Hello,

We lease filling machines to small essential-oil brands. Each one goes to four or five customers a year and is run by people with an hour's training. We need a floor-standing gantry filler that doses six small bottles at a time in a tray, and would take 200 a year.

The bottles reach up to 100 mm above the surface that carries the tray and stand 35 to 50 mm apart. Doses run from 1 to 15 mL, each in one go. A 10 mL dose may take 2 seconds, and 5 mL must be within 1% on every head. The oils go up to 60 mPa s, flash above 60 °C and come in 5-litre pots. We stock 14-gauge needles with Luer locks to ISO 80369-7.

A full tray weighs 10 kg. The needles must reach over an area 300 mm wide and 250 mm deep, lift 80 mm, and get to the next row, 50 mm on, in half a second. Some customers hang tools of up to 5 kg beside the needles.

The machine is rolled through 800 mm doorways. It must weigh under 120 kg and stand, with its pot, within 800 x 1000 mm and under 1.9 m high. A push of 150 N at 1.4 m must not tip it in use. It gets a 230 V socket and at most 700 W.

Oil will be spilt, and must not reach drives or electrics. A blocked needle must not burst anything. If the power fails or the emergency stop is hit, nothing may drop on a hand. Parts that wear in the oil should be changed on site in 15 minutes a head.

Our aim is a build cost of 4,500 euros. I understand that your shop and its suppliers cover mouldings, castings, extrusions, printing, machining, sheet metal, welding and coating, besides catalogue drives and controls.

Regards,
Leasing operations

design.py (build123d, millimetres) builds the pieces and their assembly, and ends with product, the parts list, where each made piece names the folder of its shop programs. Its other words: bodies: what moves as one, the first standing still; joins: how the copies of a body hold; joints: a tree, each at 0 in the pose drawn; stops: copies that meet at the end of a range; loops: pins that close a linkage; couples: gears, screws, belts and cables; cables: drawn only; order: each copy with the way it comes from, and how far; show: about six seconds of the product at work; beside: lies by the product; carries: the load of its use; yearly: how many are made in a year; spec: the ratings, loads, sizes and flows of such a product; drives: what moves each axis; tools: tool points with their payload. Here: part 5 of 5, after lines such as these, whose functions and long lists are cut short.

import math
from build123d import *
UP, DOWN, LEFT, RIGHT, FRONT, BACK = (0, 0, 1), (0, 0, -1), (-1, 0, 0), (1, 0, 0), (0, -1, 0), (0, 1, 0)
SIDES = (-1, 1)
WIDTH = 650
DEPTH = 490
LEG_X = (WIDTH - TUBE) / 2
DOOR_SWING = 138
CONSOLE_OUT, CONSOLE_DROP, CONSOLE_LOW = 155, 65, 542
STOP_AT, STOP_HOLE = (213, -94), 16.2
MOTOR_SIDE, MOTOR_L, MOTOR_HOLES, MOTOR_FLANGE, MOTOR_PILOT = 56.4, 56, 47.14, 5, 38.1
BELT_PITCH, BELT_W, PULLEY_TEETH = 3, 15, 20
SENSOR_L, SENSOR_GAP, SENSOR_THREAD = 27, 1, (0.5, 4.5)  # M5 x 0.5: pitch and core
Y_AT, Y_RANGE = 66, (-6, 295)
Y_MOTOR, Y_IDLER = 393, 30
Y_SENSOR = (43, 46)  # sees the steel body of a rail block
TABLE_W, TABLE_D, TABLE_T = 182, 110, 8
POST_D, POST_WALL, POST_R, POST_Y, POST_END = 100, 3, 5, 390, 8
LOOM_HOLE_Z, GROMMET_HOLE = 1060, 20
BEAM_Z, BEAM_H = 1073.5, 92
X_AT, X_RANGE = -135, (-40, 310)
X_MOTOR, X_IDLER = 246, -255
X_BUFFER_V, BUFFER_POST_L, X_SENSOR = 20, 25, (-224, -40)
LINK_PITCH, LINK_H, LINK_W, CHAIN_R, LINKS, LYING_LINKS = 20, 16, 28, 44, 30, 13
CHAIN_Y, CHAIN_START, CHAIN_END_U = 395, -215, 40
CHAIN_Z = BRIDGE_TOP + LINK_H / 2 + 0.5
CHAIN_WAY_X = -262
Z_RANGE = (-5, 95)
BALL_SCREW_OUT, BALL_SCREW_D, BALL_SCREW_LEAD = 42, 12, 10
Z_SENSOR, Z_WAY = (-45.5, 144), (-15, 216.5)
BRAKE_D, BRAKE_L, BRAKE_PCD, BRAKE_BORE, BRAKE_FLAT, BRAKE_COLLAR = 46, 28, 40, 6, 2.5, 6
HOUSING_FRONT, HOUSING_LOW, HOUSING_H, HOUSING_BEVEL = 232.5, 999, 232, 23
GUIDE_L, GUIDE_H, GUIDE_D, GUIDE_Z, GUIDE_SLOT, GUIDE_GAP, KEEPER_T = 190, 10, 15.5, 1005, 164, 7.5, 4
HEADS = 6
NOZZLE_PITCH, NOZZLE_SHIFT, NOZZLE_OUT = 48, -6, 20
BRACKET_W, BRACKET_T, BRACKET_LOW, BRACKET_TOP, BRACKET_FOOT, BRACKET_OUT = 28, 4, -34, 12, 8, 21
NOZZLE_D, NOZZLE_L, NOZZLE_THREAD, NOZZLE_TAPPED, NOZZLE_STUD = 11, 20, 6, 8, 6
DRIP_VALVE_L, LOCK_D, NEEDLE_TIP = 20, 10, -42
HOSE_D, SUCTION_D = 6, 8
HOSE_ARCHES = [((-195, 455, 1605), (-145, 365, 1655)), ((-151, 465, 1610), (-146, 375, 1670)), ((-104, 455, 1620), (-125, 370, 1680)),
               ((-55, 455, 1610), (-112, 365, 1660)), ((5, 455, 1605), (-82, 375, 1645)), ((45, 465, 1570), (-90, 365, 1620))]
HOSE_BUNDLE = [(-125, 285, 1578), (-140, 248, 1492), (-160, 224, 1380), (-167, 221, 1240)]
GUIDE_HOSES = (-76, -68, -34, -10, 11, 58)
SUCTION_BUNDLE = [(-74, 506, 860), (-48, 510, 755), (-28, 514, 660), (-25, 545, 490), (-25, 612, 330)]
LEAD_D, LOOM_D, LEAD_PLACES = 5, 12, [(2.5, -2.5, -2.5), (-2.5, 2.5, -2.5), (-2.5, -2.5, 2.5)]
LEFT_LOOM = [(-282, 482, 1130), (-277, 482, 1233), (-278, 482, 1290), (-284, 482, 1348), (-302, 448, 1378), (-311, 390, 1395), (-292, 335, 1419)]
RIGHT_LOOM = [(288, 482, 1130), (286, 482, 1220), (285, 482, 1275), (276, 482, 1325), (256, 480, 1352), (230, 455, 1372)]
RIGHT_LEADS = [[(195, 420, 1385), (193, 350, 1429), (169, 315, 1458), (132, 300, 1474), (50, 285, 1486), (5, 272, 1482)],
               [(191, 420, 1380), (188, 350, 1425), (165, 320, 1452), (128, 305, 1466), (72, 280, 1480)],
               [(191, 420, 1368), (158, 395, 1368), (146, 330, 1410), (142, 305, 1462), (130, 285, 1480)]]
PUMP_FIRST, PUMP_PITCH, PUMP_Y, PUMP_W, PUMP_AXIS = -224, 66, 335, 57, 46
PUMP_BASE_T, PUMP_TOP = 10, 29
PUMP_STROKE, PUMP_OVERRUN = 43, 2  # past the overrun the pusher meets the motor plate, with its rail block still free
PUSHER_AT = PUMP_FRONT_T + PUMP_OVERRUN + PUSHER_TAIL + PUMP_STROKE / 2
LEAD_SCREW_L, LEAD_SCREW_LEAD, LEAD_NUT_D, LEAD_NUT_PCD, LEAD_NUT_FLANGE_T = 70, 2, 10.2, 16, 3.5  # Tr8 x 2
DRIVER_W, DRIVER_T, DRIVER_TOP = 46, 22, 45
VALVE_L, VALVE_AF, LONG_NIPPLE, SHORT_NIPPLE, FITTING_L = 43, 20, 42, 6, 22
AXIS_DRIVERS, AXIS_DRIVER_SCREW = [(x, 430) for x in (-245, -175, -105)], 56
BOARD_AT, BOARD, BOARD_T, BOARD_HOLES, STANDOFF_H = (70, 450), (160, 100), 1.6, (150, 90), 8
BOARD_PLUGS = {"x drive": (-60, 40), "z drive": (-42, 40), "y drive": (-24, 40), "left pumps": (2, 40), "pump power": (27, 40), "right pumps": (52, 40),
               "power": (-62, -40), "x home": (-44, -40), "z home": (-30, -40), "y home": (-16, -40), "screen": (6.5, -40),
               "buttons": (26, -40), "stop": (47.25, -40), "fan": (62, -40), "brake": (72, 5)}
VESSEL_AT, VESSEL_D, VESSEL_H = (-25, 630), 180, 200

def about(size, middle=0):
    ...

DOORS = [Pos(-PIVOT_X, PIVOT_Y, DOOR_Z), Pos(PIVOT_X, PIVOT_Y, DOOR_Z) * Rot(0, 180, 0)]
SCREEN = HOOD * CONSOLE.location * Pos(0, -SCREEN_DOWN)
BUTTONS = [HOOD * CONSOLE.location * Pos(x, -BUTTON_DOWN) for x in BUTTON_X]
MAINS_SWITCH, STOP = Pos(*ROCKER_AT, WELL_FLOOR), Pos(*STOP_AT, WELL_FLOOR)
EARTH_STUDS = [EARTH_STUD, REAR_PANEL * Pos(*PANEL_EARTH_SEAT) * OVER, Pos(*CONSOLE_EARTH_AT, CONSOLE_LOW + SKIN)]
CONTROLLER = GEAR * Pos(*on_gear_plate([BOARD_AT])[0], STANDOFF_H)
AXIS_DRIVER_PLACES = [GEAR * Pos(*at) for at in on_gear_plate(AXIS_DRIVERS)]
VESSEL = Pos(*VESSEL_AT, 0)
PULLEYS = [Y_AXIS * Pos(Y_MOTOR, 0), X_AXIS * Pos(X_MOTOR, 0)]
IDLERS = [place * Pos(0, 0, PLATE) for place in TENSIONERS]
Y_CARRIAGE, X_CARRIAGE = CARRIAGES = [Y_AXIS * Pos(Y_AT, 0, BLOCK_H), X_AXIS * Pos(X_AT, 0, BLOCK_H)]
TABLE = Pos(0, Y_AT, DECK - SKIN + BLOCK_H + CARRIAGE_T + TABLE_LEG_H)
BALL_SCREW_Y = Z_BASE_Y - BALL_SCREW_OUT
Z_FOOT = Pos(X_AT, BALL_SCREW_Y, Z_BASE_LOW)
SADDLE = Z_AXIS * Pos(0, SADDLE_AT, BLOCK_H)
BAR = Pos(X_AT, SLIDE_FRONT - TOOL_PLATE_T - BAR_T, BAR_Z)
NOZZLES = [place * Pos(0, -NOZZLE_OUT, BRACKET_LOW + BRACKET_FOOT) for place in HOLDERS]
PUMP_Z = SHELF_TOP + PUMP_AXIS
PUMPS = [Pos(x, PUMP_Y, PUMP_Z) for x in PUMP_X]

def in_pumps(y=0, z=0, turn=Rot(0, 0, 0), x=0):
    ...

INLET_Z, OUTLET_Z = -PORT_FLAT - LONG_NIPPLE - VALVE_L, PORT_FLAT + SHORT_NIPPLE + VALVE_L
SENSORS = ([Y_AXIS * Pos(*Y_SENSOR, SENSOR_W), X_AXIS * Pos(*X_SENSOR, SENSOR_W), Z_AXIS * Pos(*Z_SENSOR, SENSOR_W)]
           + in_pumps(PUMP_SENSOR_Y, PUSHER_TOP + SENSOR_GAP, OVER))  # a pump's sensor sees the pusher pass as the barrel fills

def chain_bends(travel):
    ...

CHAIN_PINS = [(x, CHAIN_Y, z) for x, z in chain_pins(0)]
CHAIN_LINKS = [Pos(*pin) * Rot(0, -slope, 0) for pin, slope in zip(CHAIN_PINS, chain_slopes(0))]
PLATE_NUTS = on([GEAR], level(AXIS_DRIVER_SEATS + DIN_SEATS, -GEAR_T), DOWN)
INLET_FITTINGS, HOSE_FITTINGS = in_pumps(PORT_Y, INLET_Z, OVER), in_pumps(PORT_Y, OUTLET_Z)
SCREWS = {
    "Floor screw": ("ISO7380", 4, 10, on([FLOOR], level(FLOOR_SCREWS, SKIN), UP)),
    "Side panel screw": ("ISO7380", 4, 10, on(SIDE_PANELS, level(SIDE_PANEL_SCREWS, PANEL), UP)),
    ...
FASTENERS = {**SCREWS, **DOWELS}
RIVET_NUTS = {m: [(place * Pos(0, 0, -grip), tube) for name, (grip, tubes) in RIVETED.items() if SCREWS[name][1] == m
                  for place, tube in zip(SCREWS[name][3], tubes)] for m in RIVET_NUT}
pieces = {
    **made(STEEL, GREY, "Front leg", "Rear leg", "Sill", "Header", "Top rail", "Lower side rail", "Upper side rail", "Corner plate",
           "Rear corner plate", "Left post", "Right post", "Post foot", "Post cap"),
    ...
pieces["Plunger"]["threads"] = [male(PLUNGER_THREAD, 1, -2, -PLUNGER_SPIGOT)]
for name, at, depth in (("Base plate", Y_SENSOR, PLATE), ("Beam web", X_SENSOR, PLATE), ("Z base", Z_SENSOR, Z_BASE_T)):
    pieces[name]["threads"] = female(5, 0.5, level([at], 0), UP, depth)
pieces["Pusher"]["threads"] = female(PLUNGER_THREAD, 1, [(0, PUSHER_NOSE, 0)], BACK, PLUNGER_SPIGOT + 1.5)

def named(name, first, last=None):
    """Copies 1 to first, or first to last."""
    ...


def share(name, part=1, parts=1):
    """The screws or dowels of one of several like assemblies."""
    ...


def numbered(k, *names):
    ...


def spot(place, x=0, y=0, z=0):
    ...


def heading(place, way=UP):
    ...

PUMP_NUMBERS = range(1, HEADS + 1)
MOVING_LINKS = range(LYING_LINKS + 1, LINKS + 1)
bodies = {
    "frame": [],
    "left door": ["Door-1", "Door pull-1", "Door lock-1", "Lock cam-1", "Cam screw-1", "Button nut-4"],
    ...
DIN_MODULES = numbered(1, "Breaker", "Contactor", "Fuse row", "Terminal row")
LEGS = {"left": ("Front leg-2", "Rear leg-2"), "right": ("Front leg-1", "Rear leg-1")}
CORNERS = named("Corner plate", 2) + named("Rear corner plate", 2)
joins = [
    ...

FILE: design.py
    *[[f"Idler clip-{k}", f"Idler stud-{k}", "snap"] for k in (1, 2)],
    ["Z outer ring-1", "Z foot plate-1", "press"],
    ["Z inner ring-1", "Ball screw-1", "press"],  # a push fit, in which the screw's end can float
    *[[a, b, "linked"] for a, b in zip(["Chain foot-1"] + [f"Chain link-{k}" for k in range(1, LYING_LINKS)], named("Chain link", LYING_LINKS))],
    ["Z buffer-1", "Z foot plate-1", "glue"], ["Z buffer-2", "Z motor plate-1", "glue"],
    *[[f"Luer lock-{k}", f"Nozzle bracket-{k}", "clamp"] for k in PUMP_NUMBERS],
    *[[f"Needle-{k}", f"Luer lock-{k}", "press"] for k in PUMP_NUMBERS],  # the taper, wedged and held by the hub's lugs in the lock's thread
    *[[f"Guide ring-{k}", f"Barrel-{k}", "snap"] for k in PUMP_NUMBERS],
]


def joint(name, kind, holder, body, place, way, span=None, **more):
    return {"name": name, "type": kind, "on": holder, "moves": body, "at": spot(place), "axis": list(way),
            **({"range": list(span)} if span else {}), **more}


RESTING_BENDS = chain_bends(0)
joints = [
    joint("x", "slide", "frame", "carriage", X_CARRIAGE, RIGHT, X_RANGE),
    joint("y", "slide", "frame", "table", Y_CARRIAGE, BACK, Y_RANGE),
    joint("z", "slide", "carriage", "slide", SADDLE, UP, Z_RANGE),
    joint("z rotor", "hinge", "carriage", "z rotor", Z_FOOT, UP),
    *[joint(f"{axis} {wheel}", "hinge", "frame", f"{axis} {wheel}", places[k], heading(places[k]))
      for k, axis in enumerate("yx") for wheel, places in (("rotor", PULLEYS), ("idler", IDLERS))],
    *[joint(f"pump {k}", "slide", "frame", f"plunger {k}", place, BACK, about(PUMP_STROKE)) for k, place in enumerate(in_pumps(PUSHER_AT), 1)],
    *[joint(f"pump rotor {k}", "hinge", "frame", f"pump rotor {k}", place, BACK) for k, place in enumerate(PUMPS, 1)],
    # An open door stays where it is left, and a shut one is held by its magnet
    joint("left door", "hinge", "frame", "left door", DOORS[0], DOWN, (0, DOOR_SWING), holds_by="hand"),
    joint("right door", "hinge", "frame", "right door", DOORS[1], UP, (0, DOOR_SWING), holds_by="hand"),
    *[joint(f"link {k}", "hinge", f"link {k - 1}" if k - 1 > LYING_LINKS else "frame", f"link {k}", CHAIN_LINKS[k - 1], FRONT,
            (-RESTING_BENDS[k - 1] - 1, 31 - RESTING_BENDS[k - 1]), limp=True) for k in MOVING_LINKS],
]

BELT_RATIO = 360 / (BELT_PITCH * PULLEY_TEETH)
couples = [
    *[{"follows": f"{axis} rotor", "drive": axis, "ratio": BELT_RATIO, "between": numbered(k, "Pulley", "Belt clamp"), "belt": f"{axis.upper()} belt-1"}
      for k, axis in enumerate("yx", 1)],
    *[{"follows": f"{axis} idler", "drive": f"{axis} rotor", "between": numbered(k, "Idler", "Pulley"), "belt": f"{axis.upper()} belt-1"}
      for k, axis in enumerate("yx", 1)],
    {"follows": "z rotor", "drive": "z", "ratio": -360 / BALL_SCREW_LEAD, "between": ["Ball screw-1", "Ball nut-1"], "unit": True},
    *[{"follows": f"pump rotor {k}", "drive": f"pump {k}", "ratio": -360 / LEAD_SCREW_LEAD, "between": numbered(k, "Lead screw", "Lead nut"),
       "unit": True} for k in PUMP_NUMBERS],
]

# The steppers hold 1.2 N m, and give about half of that at 500 rpm and a quarter at 900.
# The belts are set to 40 N a span. The Z brake's 0.5 N m holds 310 N through the ball screw; the slide weighs 67 N with its payload.
drives = [
    {"joint": "x", "by": ["Belt motor-2", "Motor shaft-2"], "rated": 60, "peak": 120, "speed": 500},
    {"joint": "y", "by": ["Belt motor-1", "Motor shaft-1"], "rated": 60, "peak": 120, "speed": 500},
    {"joint": "z", "by": ["Z motor-1", "Ball screw-1"], "rated": 170, "peak": 680, "speed": 150, "brake": True},
    *[{"joint": f"pump {k}", "by": numbered(k, "Pump motor", "Lead screw"), "rated": 500, "peak": 900, "speed": 15} for k in PUMP_NUMBERS],
]

HOSE, BLACK, WHITE, EARTH = "#d4d4d0 plastic", "black rubber", "white plastic", "#9ab520 plastic"


def cable(d, finish, *stretches):
    return {"d": d, "finish": finish, "through": [[body, [round(v, 2) for v in at], [round(v, 4) for v in way]]
                                                  for stretch in stretches for body, at, way in stretch]}


def laid(radius, *corners, body="frame"):
    """A stretch that runs straight from corner to corner and rounds each."""
    points = [Vector(corner) for corner in corners]
    ways = [(b - a).normalized() for a, b in zip(points, points[1:])]
    stops = [(body, points[0], ways[0])]
    for corner, before, after in zip(points[1:], ways, ways[1:]):
        back = radius * math.tan(math.radians(before.get_angle(after)) / 2)
        stops += [(body, corner - before * back, before), (body, corner + after * back, after)]
    return stops + [(body, points[-1], ways[-1])]


def hung(before, *points, body="frame"):
    """A stretch that swings through all its points but the first and last, which only give its lean."""
    points = [Vector(point) for point in (before, *points)]
    return [(body, b, ((c - b).normalized() + (b - a).normalized()).normalized()) for a, b, c in zip(points, points[1:], points[2:])]


def held(at, way, body="frame"):
    return [(body, Vector(at), Vector(way).normalized())]


def wire(d, *corners, finish=BLACK):
    return cable(d, finish, laid(3.5 * d, *corners))


def in_chain(y):
    return [(f"link {k}" if k > LYING_LINKS else "frame", spot(link, LINK_PITCH / 2, y - CHAIN_Y), heading(link, RIGHT))
            for k, link in enumerate(CHAIN_LINKS, 1) if k >= LYING_LINKS]


def from_board(plug, y):
    """A plug on the controller, and the corner in front of it."""
    x, face, z = spot(CONTROLLER, *BOARD_PLUGS[plug], BOARD_T + 1)
    return (x, face, z), (x, y, z)


def to_driver(k, dz, y, dx=0):
    """The corner in front of an axis driver's plug, and the plug."""
    x, face, z = spot(AXIS_DRIVER_PLACES[k], 5.5 + dx, dz, 86)
    return (x, y, z), (x, face, z)


def up_post(side, dx, dy, low):
    """The corner under a post's cable way."""
    return side * LEG_X + dx, POST_Y + dy, low


def delivery_hose(k):
    x, y, _ = spot(HOSE_FITTINGS[k])
    rise, crown = HOSE_ARCHES[k]
    dx, dy = (k // 2 - 1) * 6.2, -(k % 2) * 6.2
    bundle = [(bx + dx, by + dy, bz) for bx, by, bz in HOSE_BUNDLE]
    outlet = (x, y, PUMP_Z + OUTLET_Z + FITTING_L - 6)
    guide = (X_AT + GUIDE_HOSES[k], HOUSING_FRONT - GUIDE_D + GUIDE_GAP / 2, GUIDE_Z)
    nozzle = spot(NOZZLES[k], z=NOZZLE_L + DRIP_VALVE_L - 6)
    lean = (Vector(nozzle) - Vector(bundle[-1])).normalized()
    return cable(HOSE_D, HOSE, held(outlet, UP), held((x, y, outlet[2] + 10), UP), hung(outlet, rise, crown, *bundle[:3]),
                 hung(*bundle[1:], guide, body="carriage"), held(guide, (lean.X, 0, lean.Z), "carriage"),
                 held((*nozzle[:2], nozzle[2] + 8), DOWN, "slide"), held(nozzle, DOWN, "slide"))


def suction_hose(k):
    x, y, _ = spot(INLET_FITTINGS[k])
    ring = SUCTION_D + 0.3
    dx, dy = ring * math.cos(math.radians(180 - 60 * k)), ring * math.sin(math.radians(180 - 60 * k))
    inlet = (x, y, PUMP_Z + INLET_Z - FITTING_L + 6)
    bundle = [(bx + dx, by + dy, bz) for bx, by, bz in SUCTION_BUNDLE]
    fall = [(bundle[0][0] + share * (x - bundle[0][0]), y, z) for share, z in ((0.75, 1145), (0.22, 1010))]
    lid = spot(VESSEL, dx, dy, VESSEL_H + 15)
    return cable(SUCTION_D, HOSE, held(inlet, DOWN), held((x, y, inlet[2] - 10), DOWN), hung(inlet, *fall, *bundle, lid),
                 held(lid, DOWN), held(spot(VESSEL, dx, dy, 10), DOWN))


def plug_top(k, dx=0):
    return spot(PUMPS[k], dx, -MOTOR_L - DRIVER_T / 2, DRIVER_TOP + 9)


def pump_lead(k):
    """From the controller up a post, out of its back and round the shelf to one pump's plug."""
    side, plug, loom = (-1, "left pumps", LEFT_LOOM) if k < HEADS / 2 else (1, "right pumps", RIGHT_LOOM)
    dx, dy, dz = LEAD_PLACES[k % 3]
    foot = up_post(side, side * 4.5, 0, 560)
    start, corner = from_board(plug, 335 + 12 * side)
    way = [start, corner, (*corner[:2], foot[2]), (side * 230, corner[1], foot[2]), foot, (*foot[:2], 900), (side * LEG_X, POST_Y, 1000),
           (side * LEG_X, POST_Y, LOOM_HOLE_Z), (side * LEG_X, loom[0][1], LOOM_HOLE_Z), *loom]
    way = [(x + side * dx, y + dy, z + dz) for x, y, z in way]
    inside, swing = laid(30, *way[:1 - len(loom)]), way[-len(loom):]
    end = plug_top(k, side * 10)
    if side > 0:
        return cable(LEAD_D, BLACK, inside, hung(*swing, *RIGHT_LEADS[k % 3], end), held(end, (-0.3, 0, -1)))
    y, low, high = end[1] + 32 + 6 * k, PUMP_Z + PUMP_TOP + 4, end[2] + 16
    behind = [(PUMP_FIRST - 42, y, low), (end[0], y, low), (end[0], y, high), (end[0], end[1], high), end]
    return cable(LEAD_D, BLACK, inside, hung(*swing, behind[0]), laid(3 * LEAD_D, *behind))


def pump_sensor_lead(k):
    x, y, z = spot(SENSORS[3 + k], z=-SENSOR_L)
    end = plug_top(k, -5 if k >= HEADS / 2 else 5)
    return wire(2.5, (x, y, z), (x, y, z + 18), (x + 14, end[1] + 30, end[2] + 22), (end[0], end[1], end[2] + 22), end, finish=WHITE)


# Supply rails
#   230 V 3.5 A: inlet, breaker, mains switch, terminal row, both supplies; insulated receptacles cover the tabs of inlet and switch.
#       Earth goes to electrical plate, rear panel, frame and console, each at a bare spot under a toothed washer.
#   24 V 25 A (motor supply, through the contactor): three axis drivers of 2.8 A, each by its own lead behind a 6.3 A fuse;
#       six pump drivers of 2 A, three on each loom behind a 7 A fuse on the controller. A loom is three leads of 6 x 0.5 mm2, one to each
#       driver's plug: 24 V, 0 V, enable, step, direction and home, which the pump's sensor shares with 24 V and 0 V;
#       the Z brake of 0.3 A, behind a 1 A fuse and a switched output on the controller, by its own lead through the chain.
#   24 V 2.2 A (logic supply): controller, and from it the screen, the three axes' home sensors, three buttons, fan and contactor coil.
#   5 V 0.5 A (on the controller): microcontroller and the drivers' step, direction and enable inputs.
#   The stop button lies in the contactor's coil circuit, so it cuts all nine drives and lets the Z brake close; its second contact tells the controller.
# Hoses are PA12, 6 x 4 for 27 bar to the nozzles and 8 x 6 from the vessel. Oil of 60 mPa s at 15 mm/s needs 0.45 bar to draw and 2.4 to dose.
# Cables of several cores are drawn as one strand, without their end terminals and the ties inside the cabinet
WAY_X, WAY_Z, CHAIN_TOP = X_AT + Z_WAY[0], BEAM_Z + 3, CHAIN_PINS[-1][2]
Z_SENSOR_END = spot(SENSORS[2], z=-SENSOR_L)
cables = [
    *[delivery_hose(k) for k in range(HEADS)],
    *[suction_hose(k) for k in range(HEADS)],
    # mains and earth
    *[wire(3.5, (254.5, 461, z), (254.5, y, z), (254.5, y, low), (x, y, low), (x, y, 361))
      for x, y, z, low in ((159, 411, 592, 524), (141, 416, 578, 519))],
    wire(6, (142, 415, 279), (142, 415, 250), (142, 362, 250), (141, 362, 604), (141, -68, 604)),
    wire(6, (151, -68, 604), (151, 60, 604), (240, 140, 604), (240, 428, 604), (240, 428, 345)),
    wire(6, (236, 430, 295), (236, 430, 172), (-25, 420, 172), (-25, 418, 220), (-61, 418, 220)),
    wire(5, (246, 422, 295), (246, 422, 196), (86, 425, 196)),
    wire(3, (250.5, 461, 585), (250.5, 436, 585), (282, 432, 585), (282, 432, 240), (272, 444, 210), (254.5, 444, 210), finish=EARTH),
    wire(3, (250.5, 461, 584), (247, 440, 584), (244.5, 440, 552), (244.5, 488, 552), finish=EARTH),
    wire(3, (258, 432, 295), (258, 432, 255), (250, 444, 235), (250, 444, 214.5), finish=EARTH),
    wire(3, (250, 444, 205.5), (250, 444, 175), (275, 420, 145), (275, 60, 145), (275, 60, 520), (275, 43, 555), (254.5, 43, 555), finish=EARTH),
    wire(3, (250, 43, 559.5), (250, 43, 583), (250, -110, 583), (275, -143, 575), (275, -143, 547), (254.5, -143, 547), finish=EARTH),
    # 24 V
    wire(7, (-61, 418, 290), (-10, 418, 290), (40, 385, 290), (130, 350, 235), (185, 350, 235), (185, 415, 235), (185, 415, 277.5)),
    wire(4, (86, 425, 255), (110, 425, 255), (110, 415, 350), (8, 405, 350), *reversed(from_board("power", 405))),
    wire(5, (180, 420, 362.5), (180, 420, 390), (180, 368, 390), (180, 368, 260), (218, 368, 260), (218, 420, 260), (218, 420, 290)),
    *[wire(5, (212 + 6 * k, 424, 350), (212 + 6 * k, 424, 380), (212 + 6 * k, 352 - 6 * k, 380 - 6 * k),
           (AXIS_DRIVERS[k][0] + 50, 340 - 6 * k, 380 - 6 * k), *to_driver(k, -36, 340 - 6 * k)) for k in range(3)],
    wire(7, (199, 420, 362.5), (199, 420, 420), (199, 395, 490), *reversed(from_board("pump power", 395))),
    # step and direction
    *[wire(4, *from_board(plug, 345 - 6 * k), *to_driver(k, 26, 345 - 6 * k)) for k, plug in enumerate(("x drive", "z drive", "y drive"))],
    # motors, brake and home sensors of the axes
    wire(5, *reversed(to_driver(2, -18, 325)), (-99.5, 325, 624), (-99.5, Y_MOTOR, 624), (-MOTOR_SIDE / 2, Y_MOTOR, 624)),
    wire(3, *from_board("y home", 380), (60, 380, 590), (-46, 100, 590), (-46, Y_SENSOR[0], 590), spot(SENSORS[0], z=-SENSOR_L)),
    wire(5, *reversed(to_driver(0, -18, 335)), (-301, 335, 440), up_post(-1, 4, 5.5, 500), (-301, 395.5, 900), (-312, 408, 1000), (-312, 408, WAY_Z - 6),
         (-200, 408, WAY_Z - 6), (0, 420, WAY_Z - 6), (X_MOTOR - MOTOR_SIDE / 2, 420, WAY_Z - 6)),
    wire(3, *from_board("x home", 352), (-20, 352, 510), (-290, 352, 510), up_post(-1, 8.5, 0.5, 570), (-296.5, 390.5, 900), (-302, 402, 1000),
         (-302, 402, WAY_Z - 7), (-262, 402, WAY_Z - 7), (X_SENSOR[0], 420, WAY_Z - 7), (X_SENSOR[0], 420, BEAM_Z + X_SENSOR[1]),
         spot(SENSORS[1], z=-SENSOR_L)),
    cable(5, BLACK, laid(16, *reversed(to_driver(1, -18, 325)), (-285, 325, 450), up_post(-1, 4, -5.5, 530), (-301, 384.5, 900), (-308, 401, 1000),
                         (-308, 401, WAY_Z), (CHAIN_WAY_X - 3, 401, WAY_Z), (CHAIN_WAY_X - 3, 401, CHAIN_Z), (CHAIN_START, 400, CHAIN_Z)), in_chain(400),
          laid(16, (X_AT + 20, 400, CHAIN_TOP), (WAY_X + 1.5, 400, CHAIN_TOP), (WAY_X + 1.5, BALL_SCREW_Y + MOTOR_SIDE / 2, CHAIN_TOP), body="carriage")),
    cable(3, BLACK, laid(10, *from_board("brake", 360), (120, 360, 528), (-270, 360, 528), up_post(-1, -0.7, 8.7, 590), (-305.7, 398.7, 900),
                         (-304, 410.5, 1000), (-304, 410.5, WAY_Z), (CHAIN_WAY_X + 4, 410.5, WAY_Z), (CHAIN_WAY_X + 4, 399, 1105),
                         (CHAIN_WAY_X + 4, 399, CHAIN_Z), (CHAIN_START - 32, 390, CHAIN_Z), (CHAIN_START, 390, CHAIN_Z)), in_chain(390),
          laid(10, (X_AT + 20, 390, CHAIN_TOP), (WAY_X - 3, 390, CHAIN_TOP), (WAY_X - 3, 319, CHAIN_TOP), (X_AT - 41, 319, CHAIN_TOP),
               (X_AT - 41, BALL_SCREW_Y, 1185), spot(Z_FOOT, -41, 0, -18), spot(Z_FOOT, -BRAKE_D / 2, 0, -18), body="carriage")),
    cable(3, BLACK, laid(10, *from_board("z home", 356), (0, 356, 516), (-280, 356, 516), up_post(-1, 3, 0, 580), (-302, 390, 900), (-300, 406, 1000),
                         (-300, 406, WAY_Z + 3), (CHAIN_WAY_X, 406, WAY_Z + 3), (CHAIN_WAY_X, 396, 1105), (CHAIN_WAY_X, 396, CHAIN_Z), (CHAIN_START, 394, CHAIN_Z)),
          in_chain(394), laid(10, (X_AT + 20, 394, CHAIN_TOP), (X_AT - 5, 394, CHAIN_TOP), (X_AT - 5, 394, 1175), (Z_SENSOR_END[0], 394, 1175),
                              (Z_SENSOR_END[0], 375, Z_SENSOR_END[2]), Z_SENSOR_END, body="carriage")),
    # console and fan
    wire(5, *from_board("screen", 370), (80, 370, 595), (80, -20, 595), (60, -55, 590), spot(SCREEN, 60, 0, -26)),
    wire(4, *from_board("buttons", 375), (102, 375, 586), (102, -20, 586), (290, -20, 586), (297, -50, 590), spot(BUTTONS[2], z=-37)),
    wire(3, spot(BUTTONS[2], 4, 0, -37), (301, -55, 570), (-170, -55, 570), spot(BUTTONS[1], 4, 0, -37)),
    wire(3, spot(BUTTONS[1], -4, 0, -37), (-178, -56, 585), (-256, -56, 585), spot(BUTTONS[0], 4, 0, -37)),
    wire(4, *from_board("stop", 380), (122, 380, 582), (209, 100, 582), (209, -40, 582), (209, -50, 568), (209, STOP_AT[1], 568), spot(STOP, -4, -3, -34)),
    wire(3, spot(STOP, 4, 3, -34), (217, STOP_AT[1] + 3, 579), (217, 405, 579), (217, 405, 400), (203, 405, 385), (203, 405, 362.5)),
    wire(2.5, *from_board("fan", 420), (156, 420, 440), (156, 432, 550), (156, 465, 550)),
    # pumps
    *[pump_lead(k) for k in range(HEADS)],
    *[pump_sensor_lead(k) for k in range(HEADS)],
]


def put(copies, way=UP, travel=60, **more):
    return {"put": [copies] if isinstance(copies, str) else list(copies), "from": list(way), "travel": travel, **more}


def first(copy):
    return {"put": [copy]}


def group(name, *steps):
    return {"group": name, "steps": list(steps)}


def fasten(*names, part=1, parts=1):
    """Screws and dowels go in along their own axes."""
    steps = []
    for name in names:
        _, _, length, places = FASTENERS[name]
        ways = {}
        for copy in share(name, part, parts):
            ways.setdefault(tuple(heading(places[int(copy.split("-")[-1]) - 1])), []).append(copy)
        steps += [put(copies, way, length + 12) for way, copies in ways.items()]
    return steps


def set_nuts(*tubes):
    """Rivet nuts are set from outside, once the tubes are welded and coated."""
    ways = {}
    for m, nuts in RIVET_NUTS.items():
        for k, (place, tube) in enumerate(nuts, 1):
            if tube.startswith(tubes):
                ways.setdefault(tuple(heading(place)), []).append(f"Rivet nut M{m}-{k}")
    return [put(copies, way, 20) for way, copies in ways.items()]


def reach_in(name, travel, aside, part=1, parts=1):
    """Screws that are brought in from aside, and then go in along their axes."""
    places = SCREWS[name][3]
    paths = {}
    for copy in share(name, part, parts):
        place = places[int(copy.split("-")[-1]) - 1]
        paths.setdefault((tuple(travel * v for v in heading(place)), aside(place.position)), []).append(copy)
    return [{"put": copies, "path": [list(move) for move in path]} for path, copies in paths.items()]


def outward(at):
    return math.copysign(80, at.X), 0, 0


def belt_drive_steps(k, out):
    """Motor and idler are built on the bench and come through the plate from behind."""
    behind = [-value for value in out]
    return [
        group(f"motor {k}", {"put": numbered(k, "Belt motor", "Motor shaft")}, put(f"Pulley-{k}", out), *fasten("Pulley screw", part=k, parts=2)),
        put(f"@motor {k}", behind), *fasten("Motor screw", part=k, parts=2),
        group(f"tensioner {k}", first(f"Tensioner-{k}"), put(f"Idler stud-{k}", out), put(numbered(k, "Idler", "Idler inner ring"), out),
              put(f"Idler clip-{k}", heading(IDLERS[k - 1], LEFT), 15)),
        put(f"@tensioner {k}", behind), *fasten("Tensioner screw", part=k, parts=2),
        put(f"Home sensor-{k}", behind), put(f"Sensor nut-{k}", behind),
        {"put": [f"{'YX'[k - 1]} belt-1"], "in_place": "wound"},  # slipped over both wheels while the tensioner is slack
        put(f"Belt clamp-{k}", out),
    ]


def earth_steps(k):
    way = heading(EARTH_STUDS[k - 1])
    return [*fasten("Earth stud", part=k, parts=3), put(f"Earth washer-{k}", way, 30), put(f"Earth nut-{k}", way, 30)]


def pump_steps(k):
    """The pusher gets its nut on the bench and is then turned on to the lead screw. Its screws go in last, once the plunger has found its line."""
    def fastened(*names):
        return fasten(*names, part=k, parts=HEADS)
    return [
        group(f"pusher {k}", first(f"Pusher-{k}"), put(f"Lead nut-{k}", FRONT), *fastened("Lead nut screw"), put(f"Plunger-{k}", BACK)),
        group(f"pump drive {k}", {"put": numbered(k, "Pump motor", "Pump driver", "Driver plug", "Lead screw")},
              put(f"Pump motor plate-{k}", BACK, 100), *fastened("Pump motor screw"), put(f"@pusher {k}", BACK)),
        group(f"pump head {k}", first(f"Barrel plate-{k}"), put(f"Barrel-{k}", FRONT, 90), put(f"Guide ring-{k}", FRONT, 30),
              put(f"Plunger seal-{k}", FRONT, 30), *fastened("Barrel screw")),
        group(f"pump cover {k}", first(f"Pump cover-{k}"), put(f"Home sensor-{k + 3}"), put(f"Sensor nut-{k + 3}"),
              put(f"Sensor nut-{k + 3 + HEADS}", DOWN, 80)),
        group(f"pump {k}", first(f"Pump base-{k}"), *fastened("Pump rail pin", "Pump plate pin"),
              put(numbered(k, "Pump rail", "Pump block")), *fastened("Pump rail screw"),
              put(f"@pump drive {k}", FRONT, 150), *fastened("Pump plate screw"),
              put(f"@pump head {k}", BACK), *fastened("Barrel plate screw", "Pusher screw"),
              put(f"@pump cover {k}", UP, 80), *fastened("Pump cover screw"),
              put(f"Inlet nipple-{k}", DOWN), put(f"Check valve-{k}", DOWN), put(f"Inlet fitting-{k}", DOWN),
              put(f"Outlet nipple-{k}"), put(f"Check valve-{k + HEADS}"), put(f"Hose fitting-{k}")),
        put(f"@pump {k}", UP, 160), *fastened("Pump screw"),
    ]


SLOPE_OUT = heading(SCREEN)
SLOPE_IN = heading(SCREEN, DOWN)
order = [
    # welded frame, feet and floor
    first("Sill-1"), put("Front leg-1", RIGHT), put("Front leg-2", LEFT), put("Header-1", FRONT),
    put(named("Lower side rail", 2) + named("Upper side rail", 2), BACK), put("Top rail-1"),
    put(named("Rear leg", 2), BACK), put(["Sill-2", "Top rail-2"], BACK),
    *[step for k, plate in enumerate(CORNERS, 1) for step in (
        group(f"corner {k}", first(plate), put(numbered(k, "Foot weld nut", "Castor weld nut"))), put(f"@corner {k}", DOWN))],
    *set_nuts("Front leg", "Rear leg", "Sill", "Header"), put("Earth washer-4", BACK, 30), *fasten("Earth screw"),
    put(named("Foot nut", 4), DOWN), put(named("Levelling foot", 4), DOWN),
    *[put(numbered(k, "Castor fork", "Castor wheel", "Castor tyre"), DOWN) for k in range(1, 5)],
    {"put": ["Cabinet floor-1"], "path": [[0, 0, 30], [0, -DEPTH, 0]]}, *fasten("Floor screw"),
    put(named("Rail grommet", 2), DOWN, 30), put(named("Rail grommet", 3, 4)),
    # electrical plate
    group("electrics", first("Electrical plate-1"), put(named("Plate nut", len(PLATE_NUTS)) + named("Standoff", 4), BACK),
          put(["Motor supply-1", "Logic supply-1", "DIN rail-1", *named("Axis driver", 3)], FRONT),
          *fasten("Motor supply screw", "Logic supply screw", "Driver screw"), *earth_steps(1),
          put("Controller board-1", FRONT), *fasten("Board screw"), *[put(module, FRONT) for module in DIN_MODULES]),
    {"put": ["@electrics"], "path": [[0, -20, 0], [WIDTH + 20, 0, 0]]}, *reach_in("Electrical plate screw", 30, outward),
    # base plate, hood and Y axis
    group("base", first("Base plate-1"), *fasten("Post pin", "Y rail pin"), *[put(numbered(k, "Y rail", "Y block")) for k in (1, 2)],
          *fasten("Y rail screw"), *belt_drive_steps(1, UP)),
    put("@base", UP, 120), *reach_in("Base screw", 72, lambda at: (0, -DEPTH - 30, 0)),
    group("hood", first("Hood-1"), put("Switch well-1", DOWN), put("Hood cheek-1", LEFT), put("Hood cheek-2", RIGHT),
          put("Deck kerb-1"), put("Deck kerb-2"), *earth_steps(3), put(["Screen-1", "Screen glass-1"], SLOPE_OUT),
          *[{"put": named("Screen clamp", k, k + 1), "path": [[4 * s, 0, 0], [30 * v for v in SLOPE_IN], [0, 2 * CONSOLE_OUT, 0]]}
            for k, s in zip((1, 3), SIDES)],
          put(["Push button-1", "Start cap-1"], SLOPE_OUT), *[put([f"Push button-{k + 1}", f"Button cap-{k}"], SLOPE_OUT) for k in (1, 2)],
          put(named("Button nut", 3), SLOPE_IN, 40), put(["Stop switch-1", "Stop head-1"]), put("Stop nut-1", DOWN, 36),
          put(["Mains switch-1", "Mains rocker-1"])),
    put("@hood", UP, 200),
    group("console floor", first("Console floor-1"), put(named("Tray nut", 2), RIGHT, 20), put(named("Tray nut", 3, 4), LEFT, 20)),
    put("@console floor", DOWN), *fasten("Tray screw"),
    *[step for k, way in ((1, BACK), (2, FRONT)) for step in (
        group(f"y end {k}", first(f"Y end block-{k}"), put(named("Buffer", 2 * k - 1, 2 * k), way)), put(f"@y end {k}"))],
    *reach_in("Y end screw", 80, lambda at: (0, DEPTH + 30, 0)), put(named("Door catch", 2), DOWN), *fasten("Catch screw"),
    group("y carriage", first("Y carriage-1"), put(named("Table leg", 2)), *fasten("Table leg screw")),
    put("@y carriage"), *fasten("Y block screw"), *fasten("Belt clamp screw", part=1, parts=2),
    put("Y cover-1"), *fasten("Y cover screw"), put("Table-1"), *fasten("Table screw"),
    # bridge and X axis
    *[group(f"post {k}", first(post), put(f"Post foot-{k}", DOWN), put(f"Post cap-{k}"), *set_nuts(post),
            put(f"Post grommet-{k}", BACK), put(f"Foot grommet-{k}", DOWN)) for k, post in enumerate(("Left post-1", "Right post-1"), 1)],
    *[group(f"beam end {k}", first(f"Beam end-{k}"), *fasten("Beam pin", part=k, parts=2)) for k in (1, 2)],
    group("bridge", first("Beam web-1"), *fasten("X rail pin"), put("@beam end 1", LEFT), put("@beam end 2", RIGHT), *fasten("Web screw"),
          *[put([f"X rail-{k}", f"X block-{k}", f"X block-{k + 2}"], FRONT) for k in (1, 2)], *fasten("X rail screw"),
          put("@post 1", LEFT), put("@post 2", RIGHT), *reach_in("Beam screw", 25, lambda at: (0, math.copysign(60, at.Y - POST_Y), 0)),
          *belt_drive_steps(2, FRONT),
          *[put(copy, way, 15) for k, way in enumerate((RIGHT, RIGHT, LEFT, LEFT), 1) for copy in (f"Buffer post-{k}", f"Buffer-{k + 4}")]),
    put("@bridge", UP, 120), *reach_in("Post screw", 170, outward),
    group("x carriage", first("X carriage-1"), *fasten("Block pin", "Head pin")),
    put("@x carriage", FRONT), *fasten("X block screw"), *fasten("Belt clamp screw", part=2, parts=2),
    group("beam cover", first("Beam cover-1"), put(named("Cover nut", 2), DOWN)),
    put("@beam cover", BACK, 100), put("Beam pan-1", DOWN), *fasten("Beam cover screw"), put("Beam grommet-1"),
    put("Beam fascia-1", FRONT), *fasten("Fascia screw"),
    # Z axis and nozzles
    group("z foot", first("Z foot plate-1"), put(["Z inner ring-1", "Z outer ring-1"]), put("Z buffer-1"), *fasten("Z plate pin", part=1, parts=2)),
    group("saddle", first("Saddle-1"), *fasten("Nose pin")),
    group("z drive", first("Z motor plate-1"), put("Z buffer-2", DOWN), *fasten("Z plate pin", part=2, parts=2),
          put(numbered(1, "Z motor", "Ball screw", "Ball nut"), UP, 240), *fasten("Z motor screw"),
          put("@saddle", DOWN, 120), *fasten("Ball nut screw"), put("@z foot", DOWN),
          put(["Z brake-1", "Brake rotor-1"], DOWN), *fasten("Brake screw", "Brake hub screw")),
    group("z unit", first("Z base-1"), *fasten("Z rail pin"), *[put(numbered(k, "Z rail", "Z block"), FRONT) for k in (1, 2)], *fasten("Z rail screw"),
          put("@z drive", FRONT), *fasten("Z plate screw", "Saddle screw"),  # the saddle last, at the top of its stroke
          put("Home sensor-3", BACK), put("Sensor nut-3", BACK),
          group("chain arm", first("Chain arm-1"), put(named("Cover nut", 3, 4), DOWN)), put("@chain arm", BACK), *fasten("Chain arm screw")),
    put("@z unit", FRONT, 120), *fasten("Head screw"),
    put("Slide plate-1", FRONT), *fasten("Slide screw"), put("Tool plate-1", FRONT), *fasten("Tool screw"),

    put("Nozzle bar-1", FRONT), *fasten("Bar screw"), put(named("Nozzle holder", HEADS), FRONT), *fasten("Holder screw"),
    put(named("Nozzle bracket", HEADS), FRONT), *fasten("Bracket screw"),
    *[step for k in PUMP_NUMBERS for step in (
        group(f"nozzle {k}", first(f"Nozzle-{k}"), put(f"Luer lock-{k}", DOWN), put(f"Drip valve-{k}")), put(f"@nozzle {k}"))],
    *fasten("Pinch screw"),
    *[put(f"Needle-{k}", DOWN, 20, turn={"at": spot(place), "axis": list(UP), "angle": 90}) for k, place in enumerate(NOZZLES, 1)],
    group("housing", first("Z housing-1"), put(named("Cover nut", 5, 6), BACK), put("Housing cheek-1", LEFT), put("Housing cheek-2", RIGHT)),
    put("@housing", FRONT, 130), *fasten("Housing screw"),
    put("Hose guide-1", FRONT), *fasten("Guide screw"), put("Hose keeper-1", FRONT), *fasten("Keeper screw"),
    put("Chain foot-1", UP, 30), put("Chain head-1", UP, 30), *fasten("Chain screw"),
    *[{"put": [link], "in_place": "opened"} for link in named("Chain link", LINKS)],
    # rack and pumps
    *[step for k in (1, 2) for step in (
        group(f"column {k}", first(f"Rack column-{k}"), put(f"Rack foot-{k}", DOWN), *fasten("Column screw", part=k, parts=2)), put(f"@column {k}"))],
    *fasten("Rack foot screw"),
    group("shelf", first("Shelf-1"), put("Left riser-1", LEFT), put("Right riser-1", RIGHT), *fasten("Shelf screw")),
    put("@shelf", UP, 200), *fasten("Riser screw"),
    *[step for k in PUMP_NUMBERS for step in pump_steps(k)],
    *[{"put": [tie], "in_place": "tied"} for tie in named("Loom tie", 2)],
    # doors, panels and vessel
    *[step for k in (1, 2) for step in (
        group(f"door {k}", first(f"Door-{k}"), put(f"Door pull-{k}", FRONT), put(f"Door lock-{k}", FRONT), put(f"Button nut-{k + 3}", BACK, 40),
              put(f"Lock cam-{k}", BACK, 30), *fasten("Cam screw", part=k, parts=2), put(f"Pivot bush-{2 * k - 1}", DOWN), put(f"Pivot bush-{2 * k}")),
        put(f"@door {k}", FRONT))],
    *reach_in("Pivot screw", 25, lambda at: (math.copysign(100, at.X), 250, 0)),
    group("rear panel", first("Rear panel-1"), put("Fan-1", FRONT), *fasten("Fan screw"), put(named("Fan nut", 4), FRONT), put("Mains inlet-1", BACK),
          *earth_steps(2)),
    put("@rear panel", BACK), *fasten("Rear panel screw"),
    put("Side panel-1", LEFT), put("Side panel-2", RIGHT), *fasten("Side panel screw"),
    put("Oil vessel-1", BACK), put("Vessel lid-1", UP, 30),
]


def pumped(stroke):
    return {f"pump {k}": stroke for k in PUMP_NUMBERS}


def traverse(start, end, steps, seconds):
    moves = []
    for step in range(1, steps + 1):
        x, y, stroke = [a + (b - a) * step / steps for a, b in zip(start, end)]
        bends = chain_bends(x)
        chain = {f"link {k}": round(bends[k - 1] - RESTING_BENDS[k - 1], 3) for k in MOVING_LINKS[1:-1]}
        moves.append({"move": {"x": x, "y": y, **pumped(stroke), **chain}, "seconds": seconds / steps, "steady": True})
    return moves


FIRST_ROW = (-X_AT - NOZZLE_SHIFT, spot(NOZZLES[0])[1] - Y_AT + 25)
SECOND_ROW = (FIRST_ROW[0], FIRST_ROW[1] - 50)
FULL, DOSE = -PUMP_STROKE / 2, PUMP_STROKE / 4
show = [
    {"move": {"z": Z_RANGE[1], **pumped(-9)}, "seconds": 1},
    *traverse((0, 0, -9), (*FIRST_ROW, FULL), 15, 1.2),
    {"move": {"z": 0}, "seconds": 1},
    {"move": {"z": 50, **pumped(FULL + DOSE)}, "seconds": 1.15},
    {"move": {"y": SECOND_ROW[1]}, "seconds": 0.3},
    {"move": {"z": 0}, "seconds": 0.55},
    {"move": {"z": 50, **pumped(FULL + 2 * DOSE)}, "seconds": 1.15},
    {"move": {"y": 0, "z": Z_RANGE[1]}, "seconds": 0.7},
]

product = {
    "name": "Six-head oil filling gantry",
    "yearly": 200,
    "pieces": pieces,
    "bodies": bodies,
    "joins": joins,
    "joints": joints,
    "stops": [{"joint": f"{side} door", "at": 0, "between": [f"Door-{k}", f"Door catch-{k}"]} for k, side in enumerate(LEGS, 1)],
    "loops": [{"between": [f"link {LINKS}", "carriage"], "at": list(CHAIN_PINS[-1]), "axis": list(BACK)}],
    "couples": couples,
    "drives": drives,
    "tools": [{"on": "Nozzle bar-1", "at": spot(BAR, NOZZLE_SHIFT, -NOZZLE_OUT, BRACKET_LOW + BRACKET_FOOT + NEEDLE_TIP), "payload_kg": 5},
              {"on": "Table-1", "at": spot(TABLE, z=TABLE_T), "payload_kg": 10}],
    "carries": [{"on": ["Table-1"], "newtons": 100}],
    "beside": ["Oil vessel-1", "Vessel lid-1"],
    "cables": cables,
    "order": order,
    "show": show,
    "spec": {"grams": 102000, "volts": 230, "watts": 700,
             # 18 bar is where a pump stalls on a blocked needle; all of the line holds that
             "flows": [{"of": "oil", "bar": 18, "in": spot(INLET_FITTINGS[0], z=FITTING_L - 2), "out": spot(HOSE_FITTINGS[0], z=FITTING_L - 2), "bore": 4},
                       {"of": "oil", "bar": 18, "in": spot(NOZZLES[0], z=NOZZLE_L + DRIP_VALVE_L - 2), "out": spot(NOZZLES[0], z=NEEDLE_TIP + 2),
                        "bore": 1.5}]},
}
